**Product**

A mini ducted quadcopter drone, ready to fly indoors. An online toy brand wants it for beginners, who will fly it into walls and furniture. It travels by parcel, and broken or confusing toys come back at the brand's expense.

**Volume and cost**

- 50,000 a year.
- A cheap product: cost decides between solutions that both work.

**Flight**

- 6 minutes on a charge, at a mean of about 6.6 W.
- Full-throttle lift at least 1.4 times its weight.
- Control at 20 m indoors.
- The pilot can tell nose from tail in the air.

**Size**

- At most 95 x 95 x 35 mm and 28 g.
- At least 5 mm clear under the body, for short carpet.

**Handling and abuse**

- At the sides, walls and hands meet the guards, never the blades.
- A thumb pressing on top with 20 N does no harm.
- The battery plug takes 15 N in and out.
- A 100 g knock does not throw out the battery.
- A 1 m fall onto a wooden floor breaks nothing.
- The customer changes the battery or a damaged rotor at home without tools, and can see which rotor goes where.

**Must work with**

- Our 2.4 GHz handset.
- Our USB charging cable: one 3.7 V lithium cell, charged outside the aircraft, with a keyed two-pin PH plug of 2.0 mm pitch.
- Toy and radio rules in Europe and North America.

**Maker**

A toy and hobby-electronics firm that moulds, prints, decorates and assembles, with regular suppliers of tools, stampings, turned parts, springs, gears, rubber, foam, circuit boards, motors, cells, cable sets and packaging.

## Design

**Lift and energy**

1. **Lift.** At the 28 g limit, 1.4 times the weight is 1.4 x 28 / 4 = 9.8 g a rotor. I aim for 25.6 g in all: 6.4 g a rotor in hover and 10 g at full throttle.

2. **Cell.** 6.6 W for 0.1 h is 0.66 Wh, or 178 mAh at 3.7 V. A 180 mAh pouch of 26 x 16 x 7.3 mm would just hold that, but hover with it would use 184 mAh in 6 minutes and leave nothing for climbing. I take a 200 mAh pouch of 27 x 16 x 7.8 mm with its own protection circuit. It is 0.6 g heavier, and hover then uses 189 mAh. A still bigger one adds weight that every rotor must hold up, so the cell grows no further than the flight time demands.

**Four ducts round one cell**

3. **Rotor size.** The rotors are 31 mm across, on a 47 mm square. The lips are 37.5 mm across, which makes the aircraft 84.5 mm square.
   - The size limit would allow 36 mm rotors. At equal lift, torque grows with diameter, from an estimated 0.29 to 0.33 mN·m in hover.
   - A direct-drive motor's current follows torque. Four would take about 2.2 A, which ends the flight after 5.6 minutes and exceeds the plug's steady 2 A. The smaller rotor wins.

4. **Cell low, board high.** The cell lies below the ducts and the board between their lips.
   - A cell above the board would fit in 35 mm, but the cover would have to come off at every battery change.
   - Below, the cell's nearest corner is 18.3 mm from a rotor axis. The duct's throat radius is 16.3 mm, so the cell stays out of the airstream.

**Direct drive**

5. **Motors.** I buy brushed coreless motors, 6 x 15 mm with a 0.8 mm shaft. Brushless motors need three switched phases each; these need one transistor each. Gears would add four pairs to make and align.
   - All four axes are alike. Each needs 0.29 mN·m in hover and 0.5 at full throttle. The motor gives 0.68 mN·m an ampere after 0.04 A of friction: 0.29 at 0.46 A and 0.52 at 0.8 A.
   - Full throttle, about 29,000 rpm, needs 2.07 V of back voltage plus 0.8 A x 1.95 ohm, or 3.63 V. Top lift will therefore fade as the cell empties.
   - Two bronze bushes carry the shaft. A collar on the winding's plate takes the rotor's 0.1 N pull.

6. **Rotors.** They are PA6, with four twisted blades, in two hands on opposite diagonals so that their torques cancel. The tip clears the duct by 0.9 mm at its closest. A bore of 0.75 mm grips the shaft, and the canopy leaves room to pull a rotor off. Two ribs inside the hub mark the clockwise rotor, and two pips under a strut mark its corners.

**One frame that takes the crashes**

7. **Frame.** Ducts, motor pods, battery cage and board posts are one PP moulding. Four separate guards on a centre body would need smaller tools, but would put a joint in every crash path. PP is light and bends before it breaks.

8. **Pods.** They are also the feet. Each can is pressed between four ribs, 5.8 mm across, that crush on its 6 mm diameter. Windows cool it and let the leads out. One wide arm and two T-section struts carry each pod in its duct.

9. **Battery cage.** A pouch must not be pinched, so it has 0.5 mm free at each side and 0.6 mm above.
   - A tongue under the tail end carries two barbs that stand 2 mm above the cage's floor. A fingernail pulls it down. Entry force is estimated at 1.5 N, because the strap that carries the tongue twists with it.
   - A 100 g knock on the 5.8 g pack is 5.7 N. Acting up to 2 mm above the middle of the 5 x 0.9 mm tongue, it gives about 18 MPa, a little over half of PP's yield.

**Board, plug and wires**

10. **Board.** It is 0.8 mm FR4 with two layers, and carries the controller, radio, inertial sensor, regulator and motor switches. A red light under the nose and a blue one under the tail show the heading. The aerial is about 30 mm of wire, a quarter wave at 2.4 GHz, under the plastic canopy.

11. **Plug load.** The socket hangs 6.4 mm behind the rear screw. With its tail free, the board would see 15 x 6.4 = 96 N·mm at that screw. Two ledges and a lip hold the tail, and as a simple span the moment is 15 x 6.4 x 5.3 / 11.7 = 43 N·mm. Through the socket's holes that is 69 MPa, which FR4 bears easily.

12. **Currents.** Hover takes 1.9 A. Full throttle takes 3.2 A, more than the plug's steady rating, so the controller allows it for 2 s at a time. It also cuts a blocked motor within 0.2 s.

**Canopy**

13. It is glossy red ABS. Two screws would hold it more firmly but need a tool. Instead two side tabs spring over 1.5 mm pegs. The nose stands on the front web and a pin in the tail stands on the rear one, so a thumb's push goes into the frame.

**Making**

- Frame: injection moulded PP. Two straps under the cell and three plates above it are staggered, so the tool opens straight. Only the room above the latch needs a slide.
- Canopy: injection moulded ABS in a polished tool, with two slides for the tab holes.
- Rotors: injection moulded PA6 in straight-pull tools, one for each hand. The blades do not overlap in plan.
- Board: etched, placed by machine and reflowed.
- Bought: motors, cell with plug, socket, wire and two 1.4 x 4 mm thread-forming screws.

**Assembly and service**

1. Feed each motor's leads down its pod and press the can to the ledge, like hands on one diagonal.
2. Lay the leads through the arms' eyes and up beside the cage.
3. Solder socket and aerial to the board. Slide its tail under the lip, lower it and drive the screws.
4. Solder the eight motor leads from above.
5. Press on the rotors by their marks.
6. Hook the canopy on one peg and spring it over the other.
7. Slide in the cell from the tail, join the plug and test-fly.

The customer can change cell, rotors and canopy. A motor needs a soldering iron, which I accept at this price.

**Check against the brief**

- Size: met, 84.5 x 84.5 x 31 mm.
- Mass: to be added up and weighed; 25.6 g is an aim, close to the 28 g limit.
- Ground clearance: 5.2 mm at the latch as drawn, against 5; to be measured, and the pods lengthened if tolerance eats the 0.2 mm.
- Side guarding: met; the blade tips turn inside and below the lips, though the blade roots rise about 0.3 mm above them near the hub. Fingers can still reach in from above, where a blocked rotor pushes with (1.9 - 0.04) x 0.68 / 15.5 = 0.08 N at its tip. At 29,000 rpm a tip strikes at 47 m/s. That hazard stays open: the ducts need a grille on top unless toy-safety tests clear them.
- 6 minutes at about 6.6 W: to be tested; on paper the time is just reached, but at 7.0 W. Steady hover takes 4 x 0.462 A and the electronics' 0.04 A, or 1.89 A, and uses 189 mAh of the cell's 200. The other 11 mAh pay for 14 bursts of 2 s at full throttle, at (3.2 - 1.85) x 2 / 3.6 = 0.75 mAh each. A cell that has lost 6% of its capacity with age will fall short. So will a new one if the hover torque, an estimate, is in step with full throttle's: 0.5 x 6.4 / 10 = 0.32 mN·m takes 0.51 A a motor and 2.08 A in all, which ends the flight after 5.8 minutes and is just over the plug's steady 2 A. Before release, hover must take less current: a bigger cell and cage would restore the time but not ease the plug, whose size the charging cable fixes.
- Lift: to be tested. 40 g against 25.6 g is 1.56 times, less on a tired cell. Even 1.4 times takes 3.3 V at the motors, so losses in cell, plug and transistor must be worked out.
- Thumb, 20 N: to be tested.
- Plug, 15 N: to be tested at the solder joints; the board itself holds.
- 100 g knock: to be tested. The tongue is strong enough on paper, but it and its strap are soft, and may dip and let the pack past. The dip must be calculated and the strap stiffened to suit.
- 1 m fall: to be tested. A hard stop can exceed 100 g and may free the cell.
- Changes without tools: to be tested. Even if a rotor's grip relaxes to 10 MPa, it takes 0.2 x 10 x π x 0.8 x 3.3 = 17 N to pull off. Only four crush ribs keep the motor from coming out with it, so they must be shown to hold more. The plug has only about 3.6 mm at each side and stands 1.7 mm below the ducts. With no switch, it is also the way to turn the aircraft off; if fingers can't grip it, it needs a pull tab or more room, as every battery change needs it too. The rotor marks are small and seen only from below, so whether customers find them is to be tested too; if they don't, marks must go on top.
- Handset range, heading lights, toy and radio rules: to be tested.
- Charging cable: the keyed PH plug and 3.7 V cell match; the buyer must still give its polarity and charging current, and the handset's protocol.
- Cost: not costed; quotes, and tool cavities for 50,000 a year, are still needed.
- Parcel: open; the packaging isn't designed yet.

design.py (build123d, millimetres) builds the pieces and their assembly, and ends with product, the parts list, where each made piece names the folder of its shop programs. Its other words: bodies: what moves as one, the first standing still; joins: how the copies of a body hold; joints: a tree, each at 0 in the pose drawn; cables: drawn only; order: each copy with the way it comes from, and how far; show: about six seconds of the product at work; yearly: how many are made in a year; spec: the ratings, loads, sizes and flows of such a product; turn: leaves its place by turning; drives: what moves each axis; balances: it walks, flies, swims or balances. Part 1 of 2:

FILE: design.py
"""Ducted toy quadcopter, 85 mm. The nose points to -x, the aircraft's left side to -y, and the feet stand on z = 0."""

import math
from functools import cache

from build123d import *


DRAFT = 1  # degrees, on the moulded faces
WALL_DRAFT = 0.6  # on tall thin walls
SHUT_DRAFT = 3  # where the two halves of a tool pass each other

# Ducts
AXIS = 23.5  # each rotor axis from both centre lines
DUCT_BOTTOM, DUCT_TOP = 15.2, 23.5
THROAT_R, THROAT_Z = 16.3, 15.6
DUCT_WALL = 0.75
FLARE_Z, FLARE_R = 20.2, 4.2  # where the inlet begins to open, and its radius
LIP_R, LIP_Z = 18.75, 23.1  # the lip's widest line
LIP_BEAD = 0.7
SEAM_Z, SEAM = 19.5, 0.06  # the fine step round the inside of the rear right duct; a like one runs round each pod
LIP_MARK_D, LIP_MARK_R, LIP_MARK_ANGLE, LIP_MARK_Z = 1.1, 16.7, 55, 22.1  # tool mark in the front left inlet

# Struts and arm; u runs along the arm from the rotor axis, v across it to the outboard side
ARM_ANGLE = 30  # from the x axis
STRUT_BOTTOM, STRUT_TOP = 14.9, 17.6
STRUT_END = 16.7
FLANGE_W, FLANGE_TOP, FLANGE_BLEND = 2.4, 16, 0.7  # the flange blends into pod and duct
RIB_W, RIB_ROOT = 0.9, 0.35
STRUT_EDGE = 0.25  # radius of the ribs' and the arms' upper edges
PAD_D, PAD_R = 1.9, 15.1  # ejector pads
HAND_PIP_R = (7, 9)  # two pips under the outboard strut mark the corners that take rotor B
ARM_W, ARM_MARK_R = 2.2, 14.5
EYE_END, EYE_SIDE = 8.7, 2.6
EYE_U, EYE_V = (5, 7), (-0.4, 1.9)  # its window
HOOK_U, HOOK_TIP, HOOK_TOP, HOOK_T = (5.3, 6.7), 1.2, 13.9, 0.7  # holds the motor leads

# Pods
POD_R, POD_TOP = 4.05, 17.8
POD_FOOT_R, POD_FOOT_EDGE = 3.9, 2.8
PIP_D, PIP_H = 1.2, 0.3
POD_BORE, POD_GUIDE, POD_GRIP = 6.1, 5.98, 5.8  # at the seat, over the ribs that centre the 6 mm can, and over those that crush on it
POD_GRIP_TOP, POD_CREST, POD_RIB_ANGLES = 8, 0.04, (62, 128, -128, -62)
POD_LEAD_IN = 0.3
MOTOR_SEAT = 3
COLLAR_Z = 10.3  # top of the windows
WINDOW_TURN = ARM_ANGLE - 45  # the windows look along the diagonal
OUTER_FLAT, OUTER_WINDOW = 3, 2.8
INNER_FLAT, INNER_WINDOW = 2.6, 4
LEAD_WELL_W, LEAD_WELL_Z, LEAD_WELL_BACK = 2.6, 1.6, 1.8  # under the motor

# Battery cage, bridges and webs
WALL = 0.8
CAGE_W, CAGE_FRONT, CAGE_REAR = 17, -13.5, 15.6  # inside: 0.5 free at each side of the cell
CAGE_FLOOR, CAGE_ROOF, CAGE_SKIRT, CAGE_TOP = 6.3, 14.7, 10, 19.2  # 0.6 free above the cell, for it to swell
CAGE_MOUTH, MOUTH_LEAD_IN, MOUTH_FLARE = 14.2, 1.3, 0.4  # where the side walls end under the ducts
STRAPS = ((-6.5, -2.5), (3.5, 7.5))
ROOF_WINDOW = 2.9  # behind the front wall
LATCH_W, LATCH_T, LATCH_ROOT = 5, 0.9, 0.4  # a tongue on the rear strap, with two barbs behind the cell
BARB_X, BARB_Y, BARB_Z = (13.8, 16.9), (3, 5), (5.2, 8.7)  # before its crest is rounded
BARB_RAMP, BARB_R = 30, 0.5
BRIDGE_Y = (14.4, 17.6)
BOSS_Y, BOSS_D, BOSS_HOLE = 18.1, 2.6, 1.1  # leaves the canopy room to shift toward its second peg
PEG_D, PEG_Z, PEG_LEAD_IN = 1.5, 19, 0.35
PEG_END = 22.4
FRONT_WEB, REAR_WEB, WEB_BOTTOM, WEB_T = -19.6, 25.3, 16.6, 0.9
REAR_FACE = REAR_WEB - WEB_T / 2
LEDGE_X, LEDGE_Y = 23.6, (2.2, 3.6)  # two ledges on the rear web bear the board's tail when the plug is pulled
KEEPER_X, KEEPER_W, KEEPER_Z = (23.4, 26.3), 3.4, (22.4, 23.5)  # and a lip holds it down when the plug is pushed in
KEEPER_LEAD_IN = 0.4  # guides the board's tail under the lip
RISER_R = LIP_R + 0.1  # walls that pass under a lip rise to meet it
POST_D, REAR_POST = 3, 12.4
PILOT_D, PILOT_DEPTH = 1.1, 4
ROOF_END = REAR_POST + WEB_T / 2  # a web across the cage carries the rear post
REST_Y, REST_D, DOWEL_D = 8.2, 2.2, 1.2

# Flight board
BOARD_Z, BOARD_T = 21.5, 0.8
BOARD_NOSE, BOARD_TAIL, BOARD_SIDE = -23.6, 24.6, 12
NOSE_TONGUE, TAIL_TONGUE = 3.3, 3.7  # half widths
BOARD_SHOULDER, BOARD_CORNER = 7.3, 1
SCREW_HOLE, DOWEL_HOLE, LEAD_HOLE, SOCKET_HOLE = 1.6, 1.4, 0.7, 0.75
LEAD_X, LEAD_Y = (2.4, 4.6), 10.7
AERIAL_AT = (-13, -3.6)
SOCKET_X = 18.8
SCREW_X = (FRONT_WEB, REAR_POST)
BOARD_TOP = BOARD_Z + BOARD_T

# Canopy
SHELL = 0.95
CANOPY_DATUM, CANOPY_TOP = 26, 32  # the plan holds at the datum
CANOPY_R = 19.4  # its four edges follow the ducts
WING_Y, TAB_BOTTOM, TAB_HOLE = 21.35, 17, 1.7
TAB_LEAD_IN = 0.45  # guides the spread tab onto the peg's end
TAB_ROOT = 1.8  # radius between each tab and the skirt
CANOPY_PLAN = ((-26.6, 0), (-25.2, 4.9), (-6, WING_Y), (6, WING_Y), (25.7, 5), (27.9, 1.9), (30.2, 1.5))
SKIRT = ((-30, 22.7), (-12, 22.7), (5, 23.5), (26, 24.9), (34, 25.3))  # x and z of its lower edge
DECK_Z, DECK_RISE, DECK_END = 25.55, 0.05, 14
RIDGE = ((-28, 24.6), (-20.4, 26), (-10.8, 27.3), (-2, 28), (10, 28.2), (26, 27.7), (32, 27.3))  # x, z
ROOF_PITCH, ROOF_W = 15, 11
EDGE_R, CORNER_R, RELIEF_R = 0.4, 0.6, 0.2  # round the rim, up its corners, and round the raised plates
COCKPIT_BASE = 25
COCKPIT = ((-18.7, 1.3, 25.9), (-16.5, 2.9, 27.2), (-13.5, 4.3, 28.7), (-9, 5.2, 29.8), (-4.5, 5.3, 30.2), (1.5, 5.2, 30.1))  # x, half width, top
COCKPIT_NOTCH = ((-19, 0), (-16.3, 2.3))  # half of a shallow vee, out of which the cockpit rises
SPINE_BASE = 26
SPINE = ((0.4, 1.4, 5.6, 30.6), (14.5, 1, 4.6, 30), (31, 0.5, 2.4, 28.6))  # x, half widths on top and at the base, top
SHOULDER = ((-8.4, 5.1), (-1.4, 8.8), (7.3, 8), (10.1, 5.3), (8, 4.2), (1, 4.7))
SHOULDER_PLANE = (28.8, 0.04, -0.28)  # z at the origin, rise along x and along y
CHEEK = ((-2.3, 2), (1.1, 5.1), (9, 5), (0.4, 1.5))
CHEEK_PLANE = (31.8, 0, -0.88)
BROW = ((0.2, 0), (-2.7, 1.8), (-2.6, 2.1), (0.5, 1.3))  # half of the notched lip behind the cockpit
BROW_PLANE = (30.56, 0.14, 0)
PANEL = ((-1.4, 8.4), (-3.2, 13.2), (6, 19.3), (13.6, 7.9), (12, 7.6), (7, 8.4))
RELIEF, BEVEL = 0.3, 25  # depth of the wing panels and the grille, and the lean of raised edges
GRILLE_W, GRILLE_TIP, GRILLE_SWEEP = 3.5, -20.3, 1.2
CHEVRONS, CHEVRON_PITCH, CHEVRON_W = 4, 1, 0.45
DIMPLES = ((-4.7, 30.2), (14.5, 30))  # x and z; a pip stands in each
DIMPLE_D, DIMPLE_DEPTH, DIMPLE_PIP = 1.4, 0.25, 0.5
TAIL_PIN_D = 1.5  # stands on the rear web's lip

# Rotors; z from the hub's underside
ROTOR_Z, ROTOR_R, BLADES = 18.4, 15.5, 4
HUB_R, HUB_SIDE, HUB_H, HUB_WALL = 3.5, 5.8, 8.1, 0.8
HUB_SHOULDER = 1.5
HAND_RIB_T, HAND_RIB_Z = 0.65, 1  # two ribs inside the hub mark rotor B
SLEEVE_D, SLEEVE_Z = 2.2, 0.45
ROTOR_BORE, ROTOR_LEAD_IN = 0.75, 0.3  # a plain bore, 0.05 tight on the 0.8 mm shaft
BLADE = (  # x; y and z of the leading edge; y and z of the trailing edge; camber; depth in the middle and at the edges. The depth is the least that fills in nylon
    (2.2, 1.9, 5.1, -2.1, 1.55, 0.45, 0.9, 0.3),
    (5.2, 2.9, 5.25, -2.4, 1.4, 0.45, 0.8, 0.27),
    (8, 3, 4.95, -2.5, 1.6, 0.4, 0.76, 0.25),
    (11.3, 2.15, 4, -2.85, 1.8, 0.3, 0.71, 0.23),
    (14.2, 0.9, 3.5, -3.2, 2.1, 0.2, 0.68, 0.22),
    (15.8, 0.1, 3.35, -3.35, 2.25, 0.15, 0.35, 0.22),
)
BLADE_CORNER, BLADE_BLEND = 0.6, 0.2  # radii at the tip's corners and into the hub

# Coreless motor 6 x 15
MOTOR_D, MOTOR_L, CAN_WALL = 6, 15, 0.25
SHAFT_D, SHAFT_OUT, SHAFT_IN = 0.8, 4.5, 14
NOSE_D, NOSE_H, TUBE_END = 2.2, 0.5, 10.4
BUSH_D, BUSH_L, BUSH_PLAY = 1.6, 1.2, 0.04
MAGNET_D, MAGNET_START = 4.4, 1
COIL_BORE, COIL_D, COIL_START, COIL_END = 4.7, 5.25, 1.2, 11.8
COMMUTATOR_D, COMMUTATOR_END = 1.4, 13.7
CAP_D, CAP_RIM, CAP_START, CAP_FLOOR, CAP_ROOM = 5.8, 0.6, 12.3, 14.05, 4.2
BRUSH_T, BRUSH_W, BRUSH_Z = 0.1, 0.6, 13.1
MOTOR_LEAD_D, MOTOR_LEAD_U, MOTOR_LEAD_V = 0.45, 0.6, 0.8
MOTOR_Z = MOTOR_SEAT + MOTOR_L

# Pouch cell, 200 mAh
CELL_L, CELL_W, CELL_T = 27, 16, 7.8
CELL_TAPE, CELL_LEAD_Y = 5, 6
CELL_SEAL_W, CELL_SEAL_T = 12.5, 0.3  # the pouch's sealed end, on which the protection circuit lies

# Wires
POWER_LEAD_D, POWER_BEND = 1.3, 4  # AWG 24
MOTOR_LEAD_BEND, ARM_LEAD_V = 1.4, (0.05, 0.65)
AERIAL_D, AERIAL_BEND, AERIAL_Z, AERIAL_END = 0.6, 2, 25.8, 15

# JST PH header B2B-PH-K and housing PHR-2, 2.0 mm pitch
PH_PITCH, PH_PIN, PH_TAIL = 2, 0.5, 3.4
PH_L, PH_W, PH_H, PH_WALL, PH_FLOOR, PH_KEY = 5.9, 4.5, 6, 0.5, 1.15, 1
PH_MATED, PH_GRIP, PH_OFFSET = 8, 0.04, 0.55  # the housing lies to one side of the pins, with its key in the nearer wall

# Thread-forming pan-head screw 1.4 x 4
SCREW_D, SCREW_L, HEAD_D, HEAD_H = 1.4, 4, 2.7, 1.15

ON_BASE = (Align.CENTER, Align.CENTER, Align.MIN)
FROM_TOP = (Align.CENTER, Align.CENTER, Align.MAX)
CORNERS = [(sx * AXIS, sy * AXIS, 0) for sx in (-1, 1) for sy in (-1, 1)]


def lean(height, angle=DRAFT):
    return abs(height) * math.tan(math.radians(angle))


def drafted(xs, ys, z0, z1, angle=DRAFT, angle_y=None):
    """A block with the plan xs by ys at z0, which narrows toward z1."""
    dx, dy = lean(z1 - z0, angle), lean(z1 - z0, angle if angle_y is None else angle_y)
    with BuildPart() as block:
        for z, less_x, less_y in ((z0, 0, 0), (z1, dx, dy)):
            with BuildSketch(Plane.XY.offset(z)), Locations((sum(xs) / 2, sum(ys) / 2)):
                Rectangle(xs[1] - xs[0] - 2 * less_x, ys[1] - ys[0] - 2 * less_y)
        loft(ruled=True)
    return block.part


def across(width, middle=0):
    return middle - width / 2, middle + width / 2


def turned(*profile):
    """A body of revolution about z, from its corners (r, z)."""
    with BuildPart() as body:
        with BuildSketch(Plane.XZ):
            with BuildLine():
                Polyline(*profile, close=True)
            make_face()
        revolve()
    return body.part


def post(d, z0, z1, angle=DRAFT):
    """A round post, d across at z0, which narrows toward z1."""
    return turned((0, z0), (d / 2, z0), (d / 2 - lean(z1 - z0, angle), z1), (0, z1))


def both_sides(shape):
    return [shape, shape.mirror(Plane.XZ)]


def at_each_rotor(shape):
    """A shape drawn about a rotor axis with the arm along x, placed at all four corners."""
    rear = both_sides(shape.rotate(Axis.Z, 180 - ARM_ANGLE).translate((AXIS, -AXIS, 0)))
    return rear + [copy.mirror(Plane.YZ) for copy in rear]


# ---------------------------------------------------------------- frame


@cache
def duct_ring():
    inside = THROAT_R + lean(FLARE_Z - THROAT_Z)
    outside = THROAT_R + DUCT_WALL + lean(FLARE_Z - DUCT_BOTTOM, 1.5)
    crest = (LIP_R - LIP_BEAD, DUCT_TOP - 0.05)
    under = (LIP_R - 0.1, LIP_Z - 0.25)
    with BuildPart() as ring:
        with BuildSketch(Plane.XZ):
            with BuildLine():
                Polyline((outside, FLARE_Z), (THROAT_R + DUCT_WALL, DUCT_BOTTOM), (THROAT_R + 0.05, DUCT_BOTTOM), (THROAT_R, THROAT_Z), (inside, FLARE_Z))
                RadiusArc((inside, FLARE_Z), crest, FLARE_R)
                RadiusArc(crest, (LIP_R, LIP_Z), 0.55)
                Line((LIP_R, LIP_Z), under)
                RadiusArc(under, (outside, FLARE_Z), -(FLARE_R - DUCT_WALL))
            make_face()
        revolve()
    return ring.part


@cache
def duct_room(bottom):
    """The inside of a duct, out to the middle of its wall."""
    mid = THROAT_R + DUCT_WALL / 2
    return turned((0, bottom), (mid, bottom), (mid + 0.15, FLARE_Z + 0.4), (mid + 0.6, FLARE_Z + 1.8), (LIP_R - 0.5, LIP_Z), (LIP_R - 0.5, DUCT_TOP + 1), (0, DUCT_TOP + 1))


def pod_rib(over, top):
    """Its narrow crest is upright and bears on the can; its flanks have draft, and its top is a lead-in."""
    flank, knee = 0.4, top - 2 * POD_LEAD_IN
    with BuildPart() as rib:
        for z, back, width in ((MOTOR_SEAT, 0, POD_CREST + 2 * lean(knee - MOTOR_SEAT, WALL_DRAFT + 0.05)), (knee, 0, POD_CREST), (top, 0.6 * flank, POD_CREST)):
            with BuildSketch(Plane.XY.offset(z)), Locations((over / 2 + back, 0)):
                Polygon((0, -width / 2), (flank, -width / 2 - flank / 2), (flank, width / 2 + flank / 2), (0, width / 2), align=None)
        loft(ruled=True)
    return rib.part


@cache
def pod_room():
    """The motor's bore, with the ways that open the two windows and the well for the leads."""
    mouth, top = POD_TOP - POD_LEAD_IN, POD_TOP + 1
    r = POD_BORE / 2 + lean(mouth - MOTOR_SEAT, WALL_DRAFT)
    with BuildPart() as room:
        add(turned((0, MOTOR_SEAT), (POD_BORE / 2, MOTOR_SEAT), (r, mouth), (r + POD_LEAD_IN / 2, POD_TOP), (r + POD_LEAD_IN / 2, top), (0, top)))
        with Locations(*[Rot(0, 0, angle) for angle in POD_RIB_ANGLES]):
            add(pod_rib(POD_GUIDE, mouth), mode=Mode.SUBTRACT)
            add(pod_rib(POD_GRIP, POD_GRIP_TOP), mode=Mode.SUBTRACT)
        add(drafted((-OUTER_FLAT, 0), across(OUTER_WINDOW), MOTOR_SEAT, top, -WALL_DRAFT))
        add(drafted((0, INNER_FLAT), across(INNER_WINDOW - 0.2), MOTOR_SEAT, top, -WALL_DRAFT))
        add(drafted((-LEAD_WELL_BACK, INNER_FLAT - 0.05), across(LEAD_WELL_W), LEAD_WELL_Z, MOTOR_SEAT + 0.5, -DRAFT))
    return room.part.rotate(Axis.Z, WINDOW_TURN)


@cache
def eye_window():
    return drafted(EYE_U, EYE_V, HOOK_TOP - HOOK_T / 2, STRUT_TOP + 1, -DRAFT)


@cache
def pod():
    waist = PIP_H + POD_FOOT_EDGE
    with BuildPart() as body:
        with BuildSketch(Plane.XZ):
            with BuildLine():
                Polyline((POD_FOOT_R, waist), (POD_R, THROAT_Z), (POD_R - SEAM, THROAT_Z), (POD_R - SEAM - lean(POD_TOP - THROAT_Z, WALL_DRAFT), POD_TOP), (0, POD_TOP), (0, 0), (PIP_D / 2 - 0.1, 0), (PIP_D / 2, PIP_H), (POD_FOOT_R - POD_FOOT_EDGE, PIP_H))
                RadiusArc((POD_FOOT_R - POD_FOOT_EDGE, PIP_H), (POD_FOOT_R, waist), -POD_FOOT_EDGE)
            make_face()
        revolve()
        for flat in ((INNER_FLAT, 6), (-6, -OUTER_FLAT)):
            add(drafted(flat, across(10), COLLAR_Z, 0, -DRAFT), mode=Mode.SUBTRACT)
    return body.part.rotate(Axis.Z, WINDOW_TURN)


def flange_plan(width):
    """It widens in a radius where it meets the pod and the duct."""
    side, wide, pod_u, duct_u = width / 2, width / 2 + FLANGE_BLEND, POD_R - 0.25, THROAT_R + 0.05
    half = [(pod_u - 0.6, wide + 0.3), (pod_u, side), (duct_u, side), (duct_u, wide + 0.1), (STRUT_END, wide + 0.1)]
    with BuildSketch() as plan:
        Polygon(*half, *[(u, -v) for u, v in reversed(half)], align=None)
        fillet(plan.vertices().filter_by(lambda corner: abs(corner.Y) < wide), FLANGE_BLEND)
    return plan.sketch


@cache
def strut():
    """An inverted T, with an ejector pad at the duct."""
    start = POD_R - 0.8
    half = [(RIB_W / 2 + RIB_ROOT + 0.1, THROAT_Z), (RIB_W / 2 + RIB_ROOT + 0.1, FLANGE_TOP), (RIB_W / 2 + 0.03, FLANGE_TOP), (RIB_W / 2, STRUT_TOP)]
    with BuildPart() as bar:
        for z, less in ((STRUT_BOTTOM, 0.1), (THROAT_Z, 0), (FLANGE_TOP, 0.1)):
            with BuildSketch(Plane.XY.offset(z)):
                add(flange_plan(FLANGE_W - less))
        loft(ruled=True)
        with BuildSketch(Plane.YZ.offset(start)) as rib:
            Polygon(*half, *[(-y, z) for y, z in reversed(half)], align=None)
            fillet(rib.vertices().group_by(Axis.Y)[-1], STRUT_EDGE)
            fillet(rib.vertices().group_by(Axis.Y)[1].sort_by(Axis.X)[1:3], RIB_ROOT)
        extrude(amount=STRUT_END - start)
        with Locations((PAD_R, 0, 0)):
            add(post(PAD_D, FLANGE_TOP - 0.2, STRUT_TOP + 0.1))
    return bar.part


@cache
def arm():
    """The wide inboard strut. The hook under its eye holds the motor leads."""
    start, side = POD_R - 1.3, ARM_W / 2
    with BuildPart() as bar:
        with BuildSketch(Plane.XY.offset(STRUT_BOTTOM)) as plan:
            Polygon((start, -side), (STRUT_END, -side), (STRUT_END, side), (EYE_END, side), (EYE_END, EYE_SIDE), (start, EYE_SIDE), align=None)
            fillet(plan.vertices().filter_by(lambda corner: abs(corner.X - EYE_END) < 0.01), 0.4)
        extrude(amount=STRUT_TOP - STRUT_BOTTOM)
        fillet(bar.edges().group_by(Axis.Z)[-1].filter_by(lambda edge: start < edge.center().X < STRUT_END), STRUT_EDGE)
        add(eye_window(), mode=Mode.SUBTRACT)
        with BuildSketch(Plane.YZ.offset(HOOK_U[0])):
            low = HOOK_TOP - HOOK_T
            Polygon((-side, STRUT_BOTTOM), (-side + 0.05, low), (HOOK_TIP, low), (HOOK_TIP, HOOK_TOP), (EYE_V[0], HOOK_TOP), (EYE_V[0] - 0.05, STRUT_BOTTOM), align=None)
        extrude(amount=HOOK_U[1] - HOOK_U[0])
        with Locations((ARM_MARK_R, 0, STRUT_TOP)):
            Cylinder(PAD_D / 2, 0.2, mode=Mode.SUBTRACT)
    return bar.part


@cache
def rotor_guard():
    """One duct with its two struts, its arm and its pod."""
    with BuildPart() as guard:
        add(pod())
        add(arm())
        with Locations(Rot(0, 0, 120), Rot(0, 0, 240)):
            add(strut())
        add(duct_ring())
        add(pod_room(), mode=Mode.SUBTRACT)
    return guard.part


@cache
def between_ducts(bottom, reach):
    """The open air between the four lips, down to a height and out to x = +-reach."""
    top = DUCT_TOP + 1
    with BuildPart() as air:
        add(drafted(across(2 * reach), across(2 * (AXIS + 3)), bottom, top, -SHUT_DRAFT))
        with Locations(*CORNERS):
            add(post(2 * (RISER_R + lean(LIP_Z - CAGE_SKIRT, SHUT_DRAFT)), CAGE_SKIRT, top + 1, SHUT_DRAFT), mode=Mode.SUBTRACT)
    return air.part


def hanging_wall(xs, ys, bottom):
    """A wall that tapers down from the height of the lips."""
    return drafted(xs, ys, LIP_Z + 0.05, bottom, WALL_DRAFT)


@cache
def cage_wells():
    """What lies open to the top in the cage: the room above and behind its roof, a well over each strap and the window behind the front wall."""
    top, roof = DUCT_TOP + 1, CAGE_ROOF + WALL
    wide = CAGE_W + 2 * lean(roof - CAGE_FLOOR, WALL_DRAFT)
    with BuildPart() as wells:
        add(drafted((CAGE_FRONT, CAGE_REAR + 1), across(wide), roof, top, -WALL_DRAFT))
        add(drafted((CAGE_FRONT, CAGE_FRONT + ROOF_WINDOW), across(CAGE_W), CAGE_ROOF, roof, 0))
        add(drafted((ROOF_END, CAGE_REAR + 1), across(wide), DUCT_BOTTOM, roof, 0))
        add(between_ducts(CAGE_ROOF - 1, AXIS), mode=Mode.INTERSECT)
        add([drafted(strap, across(CAGE_W), CAGE_FLOOR, roof, -SHUT_DRAFT, -WALL_DRAFT) for strap in STRAPS])
    return wells.part


@cache
def cage_mouth():
    """The cage's open end: a ramp under the roof's edge, and side walls that end blunt, with a lead-in."""
    side, rear = CAGE_W / 2, CAGE_REAR + 2
    half = [(CAGE_MOUTH - MOUTH_LEAD_IN, side), (CAGE_MOUTH, side + MOUTH_FLARE), (CAGE_MOUTH, side + 2), (rear, side + 2)]
    with BuildPart() as mouth:
        with BuildSketch(Plane.XY.offset(DUCT_BOTTOM)) as plan:
            Polygon(*half, *[(x, -y) for x, y in reversed(half)], align=None)
            fillet(plan.vertices().group_by(Axis.X)[1].sort_by(Axis.Y)[1:3], MOUTH_FLARE / 2)
        extrude(amount=DUCT_BOTTOM - CAGE_FLOOR, dir=(0, 0, -1), taper=-WALL_DRAFT)
        with BuildSketch(Plane.XZ):
            Polygon((ROOF_END - MOUTH_LEAD_IN, CAGE_ROOF), (rear, CAGE_ROOF), (rear, DUCT_BOTTOM), (ROOF_END, DUCT_BOTTOM), align=None)
        extrude(amount=side, both=True)
    return mouth.part


def over_latch(rear):
    """The room between the latch's tongue and the roof, and on between the barbs. It opens toward the tail."""
    root = STRAPS[1][1]
    with BuildPart() as room:
        for x in (root, rear):
            with BuildSketch(Plane.YZ.offset(x)), Locations((0, CAGE_FLOOR - lean(x - root, WALL_DRAFT))):
                Rectangle(2 * (BARB_Y[0] + lean(x - root)), CAGE_TOP, align=(Align.CENTER, Align.MIN))
        loft(ruled=True)
    return room.part


def latch_tongue():
    """It starts under the rear strap, and leaves it in a radius at each side."""
    (start, root), end, bottom = STRAPS[1], BARB_X[0] + 1, CAGE_FLOOR - LATCH_T
    half = [(start, BARB_Y[0]), (root, BARB_Y[0]), (root, LATCH_W / 2), (end, LATCH_W / 2)]
    with BuildPart() as tongue:
        with BuildSketch(Plane.XZ):
            Polygon((start + 0.5, CAGE_FLOOR - WALL), (root - 1, bottom), (end, bottom - lean(end - root, WALL_DRAFT)), (end, CAGE_FLOOR), (root - 1, CAGE_FLOOR), align=None)
        extrude(amount=LATCH_W, both=True)
        with BuildSketch() as plan:
            Polygon(*half, *[(x, -y) for x, y in reversed(half)], align=None)
            fillet(plan.vertices().group_by(Axis.X)[1].sort_by(Axis.Y)[1:3], LATCH_ROOT)
        extrude(amount=CAGE_ROOF, mode=Mode.INTERSECT)
    return tongue.part


@cache
def cell_latch():
    """The cell bends it down by 2 on its way in, with about 1.5 N; a fingernail on its end lets the cell out."""
    ramp = Plane((BARB_X[0], 0, BARB_Z[1]), z_dir=Vector(0, 0, 1).rotate(Axis.Y, BARB_RAMP))
    with BuildPart() as latch:
        add([drafted(BARB_X, across(2 * BARB_Y[1]), CAGE_FLOOR, z) for z in BARB_Z])
        split(bisect_by=ramp, keep=Keep.BOTTOM)
        fillet(latch.faces().filter_by(Axis(ramp.location))[0].edges().sort_by(Axis.X)[::3], BARB_R)
        add(latch_tongue())
        add(over_latch(BARB_X[1] + 1), mode=Mode.SUBTRACT)
    return latch.part


@cache
def cage():
    """Side walls, front wall, two straps below and three plates above, staggered so that the tool opens straight."""
    bottom, outside = CAGE_FLOOR - WALL, CAGE_W + 2 * WALL + 2 * lean(LIP_Z - CAGE_FLOOR, WALL_DRAFT)
    edges = [CAGE_FRONT - 4, *[x for strap in STRAPS for x in strap], CAGE_REAR + 4]
    with BuildPart() as box:
        add(hanging_wall((CAGE_FRONT - WALL - 0.15, CAGE_REAR), across(outside), bottom))
        add(cage_wells(), mode=Mode.SUBTRACT)
        for corners in ((CAGE_FRONT, 0), (ROOF_END, CAGE_REAR + 1)):  # under the lips
            add(drafted(corners, across(CAGE_W), CAGE_ROOF, DUCT_TOP, WALL_DRAFT) - between_ducts(CAGE_ROOF - 1, AXIS), mode=Mode.SUBTRACT)
        for front, rear in zip(edges[::2], edges[1::2]):
            spread = lean(WALL, SHUT_DRAFT)
            gap = drafted((front - spread, rear + spread), across(2 * outside), bottom, CAGE_ROOF, SHUT_DRAFT)
            with BuildPart(mode=Mode.SUBTRACT):
                add(drafted((CAGE_FRONT, CAGE_REAR + 5), across(CAGE_W), CAGE_ROOF, bottom, -WALL_DRAFT))
                add(drafted(across(4 * CAGE_REAR), across(1.5 * outside), CAGE_SKIRT, bottom, 0))
                add(gap, mode=Mode.INTERSECT)
        add(cage_mouth(), mode=Mode.SUBTRACT)
        add(drafted(across(WEB_T, REAR_POST), across(CAGE_W + WALL), CAGE_ROOF + WALL, CAGE_TOP, WALL_DRAFT))
        add(cell_latch())
    return box.part


def screw_pilot():
    bottom = BOARD_Z - PILOT_DEPTH
    return turned((0, bottom), (PILOT_D / 2 - lean(PILOT_DEPTH, WALL_DRAFT), bottom), (PILOT_D / 2, BOARD_Z - 0.3), (SCREW_D / 2 + 0.05, BOARD_Z), (0, BOARD_Z))


def boss_hole():
    return post(BOSS_HOLE, BOARD_Z, DUCT_BOTTOM)


@cache
def bridge_trough():
    """The room over a bridge's floor."""
    floor = DUCT_BOTTOM + WALL
    return drafted(across(AXIS), (CAGE_W / 2 + 2 * WALL, BRIDGE_Y[1] - WALL - 0.1), floor, DUCT_TOP, -WALL_DRAFT) & between_ducts(CAGE_ROOF, AXIS)


@cache
def side_bridge():
    """Joins a front and a rear duct: a floor, an outer wall, and a rib to the cage."""
    with BuildPart() as bridge:
        add(drafted(across(AXIS), (BRIDGE_Y[0], BRIDGE_Y[1] - WALL / 2), DUCT_BOTTOM + WALL, DUCT_BOTTOM) & between_ducts(CAGE_ROOF, AXIS))
        add(hanging_wall(across(AXIS), (BRIDGE_Y[1] - WALL - 0.25, BRIDGE_Y[1]), DUCT_BOTTOM))
        add(bridge_trough(), mode=Mode.SUBTRACT)
        add(drafted(across(WALL + 0.05), (CAGE_W / 2 + WALL / 2, BRIDGE_Y[1] - WALL / 2), DUCT_BOTTOM, CAGE_TOP, WALL_DRAFT))
    return bridge.part


@cache
def peg_boss():
    with BuildPart() as boss:
        with Locations((0, BOSS_Y, 0)):
            add(post(BOSS_D, PEG_Z, BOARD_Z))
            add(post(BOSS_D, PEG_Z, DUCT_BOTTOM))
        with Locations(Location((0, BOSS_Y, PEG_Z), (-90, 0, 0))):
            Cylinder(PEG_D / 2, PEG_END - BOSS_Y, align=ON_BASE)
        fillet(boss.faces().sort_by(Axis.Y)[-1].edges(), PEG_LEAD_IN)
    return boss.part


@cache
def tail_seat():
    """Two ledges under the board's tail and a lip over it, on the rear web."""
    with BuildPart() as seat:
        add(drafted(KEEPER_X, across(KEEPER_W), BOARD_Z, KEEPER_Z[1]))
        add(drafted((LEDGE_X - 1, REAR_FACE), across(2 * KEEPER_W), BOARD_Z, KEEPER_Z[0]), mode=Mode.SUBTRACT)
        chamfer(seat.edges().sort_by(Axis.X)[0], KEEPER_LEAD_IN)
        add(drafted((REAR_FACE, KEEPER_X[1]), across(KEEPER_W), BOARD_Z, WEB_BOTTOM))
        add(both_sides(drafted((LEDGE_X, REAR_WEB), LEDGE_Y, BOARD_Z, WEB_BOTTOM, 3 * DRAFT)))
    return seat.part


@cache
def make_frame():
    roof, ear = CAGE_ROOF + WALL / 2, SKIRT[0][1]
    with BuildPart() as frame:
        # cage and side bridges
        add(cage())
        add(both_sides(side_bridge()))
        add(between_ducts(CAGE_TOP, CAGE_REAR + 2), mode=Mode.SUBTRACT)
        # cross webs; the front one has a notch for the board's tongue, and the canopy's nose rests beside it
        for x, top in ((FRONT_WEB, ear), (REAR_WEB, BOARD_Z)):
            add(hanging_wall(across(WEB_T, x), across(CAGE_W), WEB_BOTTOM) - between_ducts(top, REAR_WEB + 2))
        add(drafted(across(3, FRONT_WEB), across(2 * NOSE_TONGUE + 0.5), BOARD_Z, DUCT_TOP, -SHUT_DRAFT), mode=Mode.SUBTRACT)
        add(tail_seat())
        with Locations(*CORNERS):
            add(duct_room(0), mode=Mode.SUBTRACT)
        # ducts, struts and pods
        add(at_each_rotor(rotor_guard()))
        with Locations((-AXIS, -AXIS, LIP_MARK_Z)), PolarLocations(LIP_MARK_R, 1, LIP_MARK_ANGLE):
            Cylinder(LIP_MARK_D / 2, 2, align=ON_BASE, mode=Mode.SUBTRACT)
        with Locations((AXIS, AXIS, 0)):
            add(post(2 * (THROAT_R + lean(SEAM_Z - THROAT_Z) + SEAM), SEAM_Z, DUCT_TOP, -DRAFT), mode=Mode.SUBTRACT)
        with Locations(*[(side * AXIS, side * (AXIS + r), 0) for side in (-1, 1) for r in HAND_PIP_R]):
            add(post(PIP_D, STRUT_BOTTOM, STRUT_BOTTOM - PIP_H, 30))
        # canopy pegs
        add(both_sides(peg_boss()))
        with Locations((0, -BOSS_Y, 0), (0, BOSS_Y, 0)):
            add(boss_hole(), mode=Mode.SUBTRACT)
        # board posts
        with Locations((FRONT_WEB, 0, 0)):
            add(post(POST_D, BOARD_Z, WEB_BOTTOM))
        with Locations((REAR_POST, 0, 0)):
            add(post(POST_D + 0.1, DUCT_BOTTOM, BOARD_Z, WALL_DRAFT))
        with Locations(*[(x, 0, 0) for x in SCREW_X]):
            add(screw_pilot(), mode=Mode.SUBTRACT)
        with Locations((0, -REST_Y, 0), (0, REST_Y, 0)):
            add(post(REST_D, roof, BOARD_Z, WALL_DRAFT))
            add(turned((0, BOARD_Z), (DOWEL_D / 2, BOARD_Z), (DOWEL_D / 2, BOARD_TOP), (DOWEL_D / 2 - 0.25, BOARD_TOP + 0.3), (0, BOARD_TOP + 0.3)))
    return frame.part


# ---------------------------------------------------------------- canopy


def whole(half):
    """An outline from its half, which starts on the centre line."""
    return half + tuple((x, -y) for x, y in reversed(half[1:]))


def grown(corners, by):
    """A polygon with all its sides moved outward."""
    turn = math.copysign(1, sum(a[0] * b[1] - a[1] * b[0] for a, b in zip(corners, corners[1:] + corners[:1])))
    moved = []
    for before, here, after in zip(corners[-1:] + corners[:-1], corners, corners[1:] + corners[:1]):
        n1, n2 = (Vector(b[1] - a[1], a[0] - b[0]).normalized() * turn for a, b in ((before, here), (here, after)))
        step = (n1 + n2) * (by / (1 + n1.dot(n2)))
        moved.append((here[0] + step.X, here[1] + step.Y))
    return tuple(moved)


def facet(corners, plane, depth, angle):
    """A plate whose face lies in a sloping plane; its sides spread by the angle over the depth (downward, if that is positive)."""
    z0, rise_x, rise_y = plane
    rims = [(corners, 0), (grown(corners, lean(depth, angle)), depth)]
    with BuildPart() as plate:
        loft([Face(Wire.make_polygon([(x, y, z0 + rise_x * x + rise_y * y - drop) for x, y in rim])) for rim, drop in rims], ruled=True)
    return plate.part


def raised_plate(corners, plane, depth, angle):
    """A facet with its upper edges rounded."""
    with BuildPart() as plate:
        add(facet(corners, plane, depth, angle))
        fillet(plate.faces().sort_by(Axis.Z)[-1].edges(), RELIEF_R)
    return plate.part


@cache
def canopy_plan(inset):
    """The cross-shaped outline as a drafted column, from below the tabs to above the spine."""
    low = TAB_BOTTOM - 1
    with BuildPart() as column:
        add(facet(grown(whole(CANOPY_PLAN), -inset - lean(CANOPY_TOP - CANOPY_DATUM)), (CANOPY_TOP, 0, 0), CANOPY_TOP - low, DRAFT))
        with Locations(*CORNERS):
            add(post(2 * (CANOPY_R + inset + lean(CANOPY_TOP + 1 - CANOPY_DATUM)), CANOPY_TOP + 1, low - 1), mode=Mode.SUBTRACT)
        if not inset:
            fillet(column.edges().filter_by(lambda edge: abs(edge.tangent_at().Z) > 0.9 and edge.center().X < CANOPY_PLAN[-3][0] + CORNER_R and abs(edge.center().Y) > GRILLE_W), CORNER_R)
    return column.part


@cache
def canopy_roof(drop):
    """The fuselage: a low gable along a curved ridge."""
    with BuildPart() as roof:
        with BuildSketch(Plane.XZ):
            with BuildLine():
                ridge = Spline(*[(x, z - drop) for x, z in RIDGE])
                Polyline(ridge @ 1, (RIDGE[-1][0], 0), (RIDGE[0][0], 0), ridge @ 0)
            make_face()
        extrude(amount=ROOF_W / math.cos(math.radians(ROOF_PITCH)), dir=Vector(0, 1, 0).rotate(Axis.X, -ROOF_PITCH))
        mirror(about=Plane.XZ)
    return roof.part


def canopy_deck(drop):
    with BuildPart() as deck:
        with BuildSketch(Plane.XZ):
            Polygon((-DECK_END, 0), (DECK_END, 0), *[(x, DECK_Z + DECK_RISE * x - drop) for x in (DECK_END, -DECK_END)], align=None)
        extrude(amount=WING_Y + 1, both=True)
    return deck.part


def cockpit(inset):
    base = COCKPIT_BASE - 1.2 * inset
    with BuildPart() as dome:
        for x, half, top in COCKPIT:
            with BuildSketch(Plane.YZ.offset(x + inset * (x - COCKPIT[-1][0]) / -20 + inset)):
                with BuildLine():
                    w = half - 0.4 * inset
                    Bezier((-w, base), (0, 2 * (top - 1.05 * inset) - base), (w, base))
                    Line((w, base), (-w, base))
                make_face()
        loft()
    return dome.part


def spine(inset):
    with BuildPart() as ridge:
        for x, top_half, base_half, top in SPINE:
            with BuildSketch(Plane.YZ.offset(x + (inset if x == SPINE[0][0] else 0))) as section:
                half = [(base_half - 0.4 * inset, TAB_BOTTOM + 4), (base_half - 0.4 * inset, SPINE_BASE - inset), (top_half - 0.4 * inset, top - inset)]
                Polygon(*half, *[(-y, z) for y, z in reversed(half)], align=None)
                fillet(section.vertices().group_by(Axis.Y)[-1], RELIEF_R if inset else 2 * EDGE_R)
        loft()
    return ridge.part


def grille(depth, ribs, margin=0):
    """The recess in the nose, with chevron ribs left standing in it."""
    w, nose, tip = GRILLE_W / 2 + margin, CANOPY_PLAN[0][0] - 1, GRILLE_TIP + margin
    with BuildPart() as recess:
        with BuildSketch(Plane.XY.offset(SKIRT[0][1])):
            Polygon((nose, -w), (tip - GRILLE_SWEEP, -w), (tip, 0), (tip - GRILLE_SWEEP, w), (nose, w), align=None)
            for k in range(1, ribs + 1):
                with Locations((tip - CHEVRON_PITCH * k, 0)):
                    Polygon((0, 0), (-GRILLE_SWEEP, -w), (CHEVRON_W - GRILLE_SWEEP, -w), (CHEVRON_W, 0), (CHEVRON_W - GRILLE_SWEEP, w), (-GRILLE_SWEEP, w), align=None, mode=Mode.SUBTRACT)
        extrude(amount=5)
        add(canopy_roof(depth), mode=Mode.SUBTRACT)
    return recess.part


def cockpit_notch():
    with BuildPart() as notch:
        add(facet(whole(COCKPIT_NOTCH), (COCKPIT_BASE, 0, 0), -3, DRAFT))
        add(canopy_roof(RELIEF_R), mode=Mode.SUBTRACT)
    return notch.part


def dimple():
    r, pip = DIMPLE_D / 2, DIMPLE_PIP / 2
    return turned((0, -0.05), (pip - 0.1, -0.05), (pip, -DIMPLE_DEPTH), (r - 0.15, -DIMPLE_DEPTH), (r, 0), (r + 0.1, 0.5), (0, 0.5))


@cache
def canopy_skin():
    with BuildPart() as skin:
        add([canopy_roof(0), canopy_deck(0)])
        add(canopy_plan(0), mode=Mode.INTERSECT)
        upright = [face for face in skin.faces() if abs(face.normal_at().Z) < 0.1]
        sloping = [face for face in skin.faces() if face.normal_at().Z > 0.9]
        rim = [edge for face in sloping for edge in face.edges() if any(edge in wall.edges() for wall in upright) and edge.center().X < CANOPY_PLAN[-2][0] - EDGE_R]
        fillet(rim, EDGE_R)
        add(both_sides(facet(PANEL, (DECK_Z - RELIEF, DECK_RISE, 0), -1, 45)), mode=Mode.SUBTRACT)
        add(grille(RELIEF / 2, 0), mode=Mode.SUBTRACT)
        add(grille(RELIEF + 0.1, CHEVRONS), mode=Mode.SUBTRACT)
        add(cockpit_notch(), mode=Mode.SUBTRACT)
        add(cockpit(0))
        add(spine(0) & canopy_plan(0))
        fillet(skin.faces().sort_by(Axis.X)[-1].edges().sort_by(Axis.Z)[1:], RELIEF_R)
        add(both_sides(raised_plate(SHOULDER, SHOULDER_PLANE, 1.8, BEVEL)))
        add(both_sides(facet(CHEEK, CHEEK_PLANE, 2.5, BEVEL / 2)))
        add(facet(whole(BROW), BROW_PLANE, 1, BEVEL / 2))
        with Locations(*[(x, 0, z) for x, z in DIMPLES]):
            add(dimple(), mode=Mode.SUBTRACT)
    return skin.part


@cache
def canopy_room():
    z0, rise_x, rise_y = SHOULDER_PLANE
    with BuildPart() as room:
        add([canopy_roof(SHELL + 0.15), canopy_deck(SHELL + RELIEF), cockpit(SHELL), spine(SHELL)])
        add(both_sides(facet(grown(SHOULDER, -0.7 * SHELL), (z0 - SHELL - 0.05, rise_x, rise_y), 1.8, BEVEL)))
        add(grille(SHELL + RELIEF + 0.15, 0, 0.5), mode=Mode.SUBTRACT)
        add(canopy_plan(SHELL), mode=Mode.INTERSECT)
        with Locations((REAR_WEB, 0, 0)):
            add(post(TAIL_PIN_D, KEEPER_Z[1], CANOPY_TOP, -DRAFT), mode=Mode.SUBTRACT)
    return room.part


@cache
def under_skirt():
    """All that lies below the skirt's edge, and at the two sides below the tabs and their lead-ins."""
    inner = WING_Y - SHELL
    with BuildPart() as below:
        with BuildSketch(Plane.XZ):
            Polygon((SKIRT[0][0], 0), (SKIRT[-1][0], 0), *reversed(SKIRT), align=None)
        extrude(amount=2 * WING_Y, both=True)
        with BuildSketch(Plane.YZ):
            knee = TAB_BOTTOM + 2 * TAB_LEAD_IN
            foot = inner + lean(CANOPY_DATUM - knee)
            Polygon((foot, knee), (foot + TAB_LEAD_IN, TAB_BOTTOM), (2 * WING_Y, TAB_BOTTOM), (2 * WING_Y, CANOPY_DATUM), (inner, CANOPY_DATUM), align=None)
            mirror(about=Plane.YZ)
        extrude(amount=2 * WING_Y, both=True, mode=Mode.SUBTRACT)
        (x0, z0), (x1, z1) = SKIRT[1:3]
        with BuildSketch(Plane.YZ.offset(x0)):
            with BuildLine():
                on_tab, on_skirt = (inner + 0.15, z0 - 0.8 * TAB_ROOT), (inner - 0.8 * TAB_ROOT, z0 + 0.05)
                RadiusArc(on_skirt, on_tab, TAB_ROOT)
                Polyline(on_tab, (on_tab[0], on_skirt[1]), on_skirt)
            make_face()
            mirror(about=Plane.YZ)
        along = Vector(x1 - x0, 0, z1 - z0)
        extrude(amount=along.length, dir=along.normalized(), mode=Mode.SUBTRACT)
    return below.part


@cache
def make_canopy():
    with BuildPart() as canopy:
        add(canopy_skin())
        add(under_skirt(), mode=Mode.SUBTRACT)
        add(canopy_room(), mode=Mode.SUBTRACT)
        with Locations((REAR_WEB, 0, 0)):
            add(post(TAIL_PIN_D, KEEPER_Z[1], SPINE_BASE, -DRAFT))
        with Locations(Location((0, 0, PEG_Z), (90, 0, 0))):
            Cylinder(TAB_HOLE / 2, 2 * PEG_END, mode=Mode.SUBTRACT)
    return canopy.part


# ---------------------------------------------------------------- rotors


def camber_point(station, t):
    """A point of a blade section's middle line: t is 0 at the trailing edge and 1 at the leading edge."""
    _, lead_y, lead_z, trail_y, trail_z, camber, _, _ = station
    return Vector(trail_y + (lead_y - trail_y) * t, trail_z + (lead_z - trail_z) * t + 4 * camber * t * (1 - t))


def blade_line(station, side):
    """Points of a section's upper (1) or lower (-1) line: nearly even in depth, and thinning toward both edges."""
    depth, edge = station[-2:]
    return [camber_point(station, k / 8) + Vector(0, side * (depth - (depth - edge) * (k / 4 - 1) ** 4) / 2) for k in range(9)]


@cache
def blade():
    with BuildPart() as wing:
        for station in BLADE:
            upper, lower = blade_line(station, 1), blade_line(station, -1)
            with BuildSketch(Plane.YZ.offset(station[0])):
                with BuildLine():
                    Spline(*lower)
                    Line(lower[-1], upper[-1])
                    Spline(*reversed(upper))
                    Line(upper[0], lower[0])
                make_face()
        loft()
        with BuildSketch() as tip:
            lead, trail = ([(station[0], station[k] + way * 0.05) for station in BLADE[-2:]] for k, way in ((1, 1), (3, -1)))
            Polygon((0, -HUB_H), *trail, *reversed(lead), (0, HUB_H), align=None)
            with Locations(Rot(0, 0, 180)):
                Circle(ROTOR_R, mode=Mode.INTERSECT)
            fillet(tip.vertices().sort_by(Axis.X)[-2:], BLADE_CORNER)
        extrude(amount=HUB_H, mode=Mode.INTERSECT)
    return wing.part


def hub_body(inset):
    """The domed hub, or with an inset the room inside it."""
    side = (HUB_R - inset - lean(HUB_SIDE, WALL_DRAFT), HUB_SIDE - inset / 3)
    with BuildPart() as hub:
        with BuildSketch(Plane.XZ) as section:
            with BuildLine():
                Polyline((0, HUB_H - inset), (0, 0), (HUB_R - inset, 0), side)
                TangentArc((0, HUB_H - inset), side, tangent=(1, 0))
            make_face()
            fillet(section.vertices().sort_by(Axis.Y)[2], HUB_SHOULDER - inset)
        revolve()
    return hub.part


def shaft_hole():
    """Blind: its floor sets the rotor's height on the shaft."""
    r, floor = ROTOR_BORE / 2, MOTOR_Z + SHAFT_OUT - ROTOR_Z
    return turned((0, SLEEVE_Z), (r + 0.7 * ROTOR_LEAD_IN, SLEEVE_Z), (r, SLEEVE_Z + ROTOR_LEAD_IN), (r, floor), (0, floor))

@cache
def make_rotor_a():
    """Turns anticlockwise, seen from above."""
    with BuildPart() as rotor:
        add(hub_body(0).rotate(Axis.Z, 45))
        with PolarLocations(0, BLADES):
            add(blade())
        fillet(rotor.edges(Select.NEW).filter_by(lambda edge: edge.length > HUB_R and edge.geom_type == GeomType.BSPLINE), BLADE_BLEND)
        add(hub_body(HUB_WALL), mode=Mode.SUBTRACT)
        add(post(SLEEVE_D, SLEEVE_Z, HUB_H - HUB_WALL / 2, -WALL_DRAFT))
        add(shaft_hole(), mode=Mode.SUBTRACT)
    return rotor.part


@cache
def make_rotor_b():
    """Turns clockwise."""
    with BuildPart() as rotor:
        add(make_rotor_a())
        mirror(about=Plane.XZ, mode=Mode.REPLACE)
        with PolarLocations(0, 2):
            add(drafted((SLEEVE_D / 3, HUB_R), across(HAND_RIB_T), HAND_RIB_Z, HUB_H, -WALL_DRAFT) & hub_body(HUB_WALL / 2).rotate(Axis.Z, 90))
    return rotor.part


# ---------------------------------------------------------------- board


def lead_holes():
    return [(sx * x, sy * LEAD_Y) for sx in (-1, 1) for sy in (-1, 1) for x in LEAD_X]


def board_corners():
    half = [(BOARD_NOSE, NOSE_TONGUE), (NOSE_TONGUE - BOARD_SIDE - BOARD_SHOULDER, NOSE_TONGUE), (-BOARD_SHOULDER, BOARD_SIDE), (BOARD_SHOULDER, BOARD_SIDE), (BOARD_SHOULDER + BOARD_SIDE - TAIL_TONGUE, TAIL_TONGUE), (BOARD_TAIL, TAIL_TONGUE)]
    return (*[(x, -y) for x, y in half], *reversed(half))


def board_outline():
    with BuildSketch() as outline:
        Polygon(*board_corners(), align=None)
        fillet(outline.vertices(), BOARD_CORNER)
    return outline.sketch


def make_flight_board():
    holes = {
        SCREW_HOLE: [(x, 0) for x in SCREW_X],
        DOWEL_HOLE: [(0, -REST_Y), (0, REST_Y)],
        LEAD_HOLE: [*lead_holes(), AERIAL_AT],
        SOCKET_HOLE: [(SOCKET_X, y) for y in across(PH_PITCH)],
    }
    with BuildPart() as board:
        with BuildSketch():
            add(board_outline())
            for d, places in holes.items():
                with Locations(*places):
                    Circle(d / 2, mode=Mode.SUBTRACT)
        extrude(amount=BOARD_T)
    return board.part


# ---------------------------------------------------------------- bought parts


def sleeve(bore, d, z0, z1):
    return turned((bore / 2, z0), (d / 2, z0), (d / 2, z1), (bore / 2, z1))


def make_motor_can():
    """The drawn steel can, with the tube that carries magnet and bushes."""
    with BuildPart() as can:
        Cylinder(MOTOR_D / 2, MOTOR_L - CAP_RIM, align=FROM_TOP)
        fillet(can.edges().group_by(Axis.Z)[-1], 0.4)
        with Locations((0, 0, -CAN_WALL - 0.1)):
            Cylinder(MOTOR_D / 2 - CAN_WALL, MOTOR_L, align=FROM_TOP, mode=Mode.SUBTRACT)
        add(sleeve(BUSH_D, NOSE_D, -TUBE_END, NOSE_H))
        Cylinder(BUSH_D / 2, 2, mode=Mode.SUBTRACT)
    return can.part


def make_motor_magnet():
    return sleeve(NOSE_D, MAGNET_D, -TUBE_END, -MAGNET_START)


def make_motor_bush():
    return sleeve(SHAFT_D + BUSH_PLAY, BUSH_D, -BUSH_L, 0)


def make_motor_cap():
    with BuildPart() as cap:
        add(turned((0, -MOTOR_L), (CAP_D / 2, -MOTOR_L), (CAP_D / 2, CAP_RIM - MOTOR_L), (MOTOR_D / 2 - CAN_WALL, CAP_RIM - MOTOR_L), (MOTOR_D / 2 - CAN_WALL, -CAP_START), (CAP_ROOM / 2, -CAP_START), (CAP_ROOM / 2, -CAP_FLOOR), (0, -CAP_FLOOR)))
        with Locations((0, 0, -MOTOR_L)):
            with PolarLocations(CAP_D / 2, 4, 45):
                Box(1, 0.7, 2 * CAP_RIM, mode=Mode.SUBTRACT)  # notches for the can's crimps
            with Locations(*[(MOTOR_LEAD_U, v) for v in (-MOTOR_LEAD_V, MOTOR_LEAD_V)]):
                Cylinder(MOTOR_LEAD_D / 2 + 0.1, 2 * CAP_RIM, mode=Mode.SUBTRACT)
    return cap.part


def make_motor_brush():
    with BuildPart() as brush:
        with Locations((0, (COMMUTATOR_D + BRUSH_T) / 2, -BRUSH_Z)):
            Box(CAP_ROOM, BRUSH_T, BRUSH_W)
        Cylinder(CAP_ROOM / 2, 2 * MOTOR_L, mode=Mode.INTERSECT)
    return brush.part


def make_motor_shaft():
    with BuildPart() as shaft:
        with Locations((0, 0, SHAFT_OUT)):
            Cylinder(SHAFT_D / 2, SHAFT_OUT + SHAFT_IN, align=FROM_TOP)
        chamfer(shaft.edges().filter_by(GeomType.CIRCLE), 0.1)
    return shaft.part


def make_motor_winding():
    return sleeve(COIL_BORE, COIL_D, -COIL_END, -COIL_START)


def make_motor_commutator():
    """The moulded plate that carries the winding; its collar takes the rotor's pull on the lower bush."""
    top, plate = -TUBE_END - 0.05, 0.8 - COIL_END
    return turned((SHAFT_D / 2, top), (BUSH_D / 2, top), (BUSH_D / 2, plate), (COIL_BORE / 2, plate), (COIL_BORE / 2, -COIL_END), (COMMUTATOR_D / 2, -COIL_END), (COMMUTATOR_D / 2, -COMMUTATOR_END), (SHAFT_D / 2, -COMMUTATOR_END))


def make_battery_cell():
    with BuildPart() as cell:
        Box(CELL_L - CELL_TAPE, CELL_W, CELL_T, align=(Align.MIN, Align.CENTER, Align.MIN))
        fillet(cell.edges().filter_by(Axis.X), 1.6)
        fillet(cell.faces().sort_by(Axis.X)[0].edges(), 1)
        with Locations((CELL_L, 0, 0)):
            Box(CELL_TAPE, CELL_SEAL_W, CELL_SEAL_T, align=(Align.MAX, Align.CENTER, Align.MIN))
    return cell.part


def make_battery_head():
    """The taped end, with the tabs and the protection circuit."""
    with BuildPart() as head:
        with Locations((CELL_L - CELL_TAPE, 0, CELL_T / 2)):
            Box(CELL_TAPE, CELL_W - 0.2, CELL_T - 2 * CELL_SEAL_T, align=(Align.MIN, Align.CENTER, Align.CENTER))
        fillet(head.edges().filter_by(Axis.X), 1.3)
        fillet(head.faces().sort_by(Axis.X)[-1].edges(), 0.5)
    return head.part


def make_battery_socket():
    """Hangs under the board from z = 0, with its mouth downward."""
    with BuildPart() as socket:
        with Locations((PH_OFFSET, 0, 0)):
            Box(PH_W, PH_L, PH_H, align=FROM_TOP)
        with Locations((PH_OFFSET, 0, -PH_FLOOR)):
            Box(PH_W - 2 * PH_WALL, PH_L - 2 * PH_WALL, PH_H, align=FROM_TOP, mode=Mode.SUBTRACT)
            with Locations((-PH_W / 2, 0, -1)):
                Box(2, PH_KEY + 0.2, PH_H, align=FROM_TOP, mode=Mode.SUBTRACT)
        with Locations(*[(0, y, PH_TAIL) for y in across(PH_PITCH)]):
            Box(PH_PIN, PH_PIN, PH_TAIL + PH_H - 1, align=FROM_TOP)
    return socket.part


def make_battery_plug():
    with BuildPart() as plug:
        with Locations((PH_OFFSET, 0, -PH_FLOOR)):
            Box(PH_W - 2 * PH_WALL + PH_GRIP, PH_L - 2 * PH_WALL + PH_GRIP, PH_MATED - PH_FLOOR, align=FROM_TOP)
        chamfer(plug.edges().group_by(Axis.Z)[-1], 0.3)
        with Locations(*[(0, y, -PH_FLOOR) for y in across(PH_PITCH)]):
            Box(PH_PIN, PH_PIN, PH_H - PH_FLOOR, align=FROM_TOP, mode=Mode.SUBTRACT)
        with Locations((PH_OFFSET, 0, -PH_MATED)):
            Box(PH_W, PH_L - 0.1, 0.8, align=ON_BASE)  # grip
            with Locations((PH_WALL - PH_W / 2, 0)):
                Box(2 * PH_WALL, PH_KEY, PH_MATED - PH_FLOOR - 1.5, align=ON_BASE)  # key
    return plug.part


def make_board_screw():
    with BuildPart() as screw:
        Cylinder(HEAD_D / 2, HEAD_H, align=ON_BASE)
        fillet(screw.edges().group_by(Axis.Z)[-1], 0.5)
        add(turned((0, 0), (SCREW_D / 2, 0), (SCREW_D / 2, 1.1 - SCREW_L), (0.15, -SCREW_L), (0, -SCREW_L)))
        with Locations((0, 0, HEAD_H)), PolarLocations(0, 2, 0, 180):
            Box(1.5, 0.35, 1.3, mode=Mode.SUBTRACT)  # cross recess
    return screw.part


# ---------------------------------------------------------------- assembly

# name, side along x and along y, sense of rotation (1: anticlockwise), angle of a blade as it stands
ROTORS = (("front left", -1, -1, -1, 26), ("front right", -1, 1, 1, 32), ("rear right", 1, 1, -1, 56), ("rear left", 1, -1, 1, 29))


def motor_place(sx, sy):
    """The motor's leads face the middle of the aircraft."""
    return Location((sx * AXIS, sy * AXIS, MOTOR_Z), math.degrees(math.atan2(-sy, -sx)))


MOTORS = [motor_place(sx, sy) for _, sx, sy, _, _ in ROTORS]
SOCKET_PLACE = Pos(SOCKET_X, 0, BOARD_Z)
CELL_PLACE = Pos(BARB_X[0] - CELL_L, 0, CAGE_FLOOR)  # against the latch, with 0.3 free at the front wall


def rotor_places(sense):
    return [Location((sx * AXIS, sy * AXIS, ROTOR_Z), angle) for _, sx, sy, turns, angle in ROTORS if turns == sense]


def cable(d, finish, way):
    return {"d": d, "finish": finish, "through": [["frame", list(at), list(heading)] for at, heading in way]}


def motor_lead(sx, sy, k):
    """From the motor's cap up the inboard window, round the pod's collar, over the hook and under arm and duct;
    then up beside the cage, through a slack loop on the bridge, and over the board's edge into its hole from above."""
    along = Vector(-sx, 0, 0).rotate(Axis.Z, sx * sy * ARM_ANGLE)
    out, up = Vector(0, sy, 0).rotate(Axis.Z, sx * sy * ARM_ANGLE), Vector(0, 0, 1)
    inward = Vector(-sx, -sy, 0).normalized()
    bend, cap_v, arm_v = MOTOR_LEAD_BEND, (-MOTOR_LEAD_V, MOTOR_LEAD_V)[k], ARM_LEAD_V[k]
    low, rise, run = LEAD_WELL_Z + 0.35, POD_R + 0.45, STRUT_BOTTOM - 0.35

    def spot(u, v, z):
        return Vector(sx * AXIS, sy * AXIS, z) + along * u + out * v

    def in_window(u, z):
        return Vector(sx * AXIS, sy * AXIS, z) + inward * u + Vector(-sx, sy, 0).normalized() * cap_v

    def by_board(bends_out, z):
        return Vector(sx * LEAD_X[1 - k], sy * (LEAD_Y + bends_out * bend), z)

    hole, past_duct, side = by_board(0, run), spot(THROAT_R + 1, arm_v, run), Vector(0, sy, 0)
    toward = ((hole - past_duct).normalized() * 2 - along).normalized()
    return [
        (in_window(MOTOR_LEAD_U, low + bend), -up),
        (in_window(MOTOR_LEAD_U + bend, low), inward),
        (in_window(MOTOR_LEAD_U + 2 * bend, low + bend), up),
        (in_window(MOTOR_LEAD_U + 2 * bend, COLLAR_Z - 3.5), up),
        (in_window(rise - 0.2, COLLAR_Z - 0.2), up),
        (spot(rise, arm_v, run - bend), up),
        (spot(rise + bend, arm_v, run), along),
        (past_duct, along),
        (hole - toward * bend, toward),
        (by_board(0, run + bend), up),
        (by_board(1, run + 2 * bend), side),
        (by_board(3, run + 2 * bend), side),
        (by_board(4, run + 3 * bend), up),
        (by_board(3, run + 4 * bend), -side),
        (by_board(2, run + 5 * bend), up),
        (by_board(2, BOARD_TOP), up),
        (by_board(1, BOARD_TOP + bend), -side),
        (by_board(0, BOARD_TOP), -up),
        (by_board(0, BOARD_Z), -up),
    ]


def power_lead(pole):
    """From the cell's taped end in a loop between the rear ducts, and up into the plug. pole: 1 for plus, -1 for minus."""
    pin_y, plug = pole * PH_PITCH / 2, BOARD_Z - PH_MATED
    z = plug - POWER_BEND - (0 if pole > 0 else 1.1 * POWER_LEAD_D)
    turn_x, far_y = SOCKET_X + POWER_BEND, PH_PITCH / 2 + 2 * POWER_BEND
    loop = (far_y - pin_y) / 2
    return [
        ((BARB_X[0], CELL_LEAD_Y, z), (1, 0, 0)),
        ((turn_x, far_y, z), (1, 0, 0)),
        ((turn_x + loop, pin_y + loop, z), (0, -1, 0)),
        ((turn_x, pin_y, z), (-1, 0, 0)),
        ((SOCKET_X, pin_y, plug), (0, 0, 1)),
    ]


def aerial():
    """A quarter wave of insulated wire, lying back under the cockpit."""
    bend, (x, y) = AERIAL_BEND, AERIAL_AT
    return [((x, y, BOARD_Z), (0, 0, 1)), ((x, y, BOARD_TOP), (0, 0, 1)), ((x + bend, y, BOARD_TOP + bend), (1, 0, 0)), ((0, y / 2, AERIAL_Z), (1, 0.15, 0)), ((AERIAL_END, 0, AERIAL_Z), (1, 0, 0))]
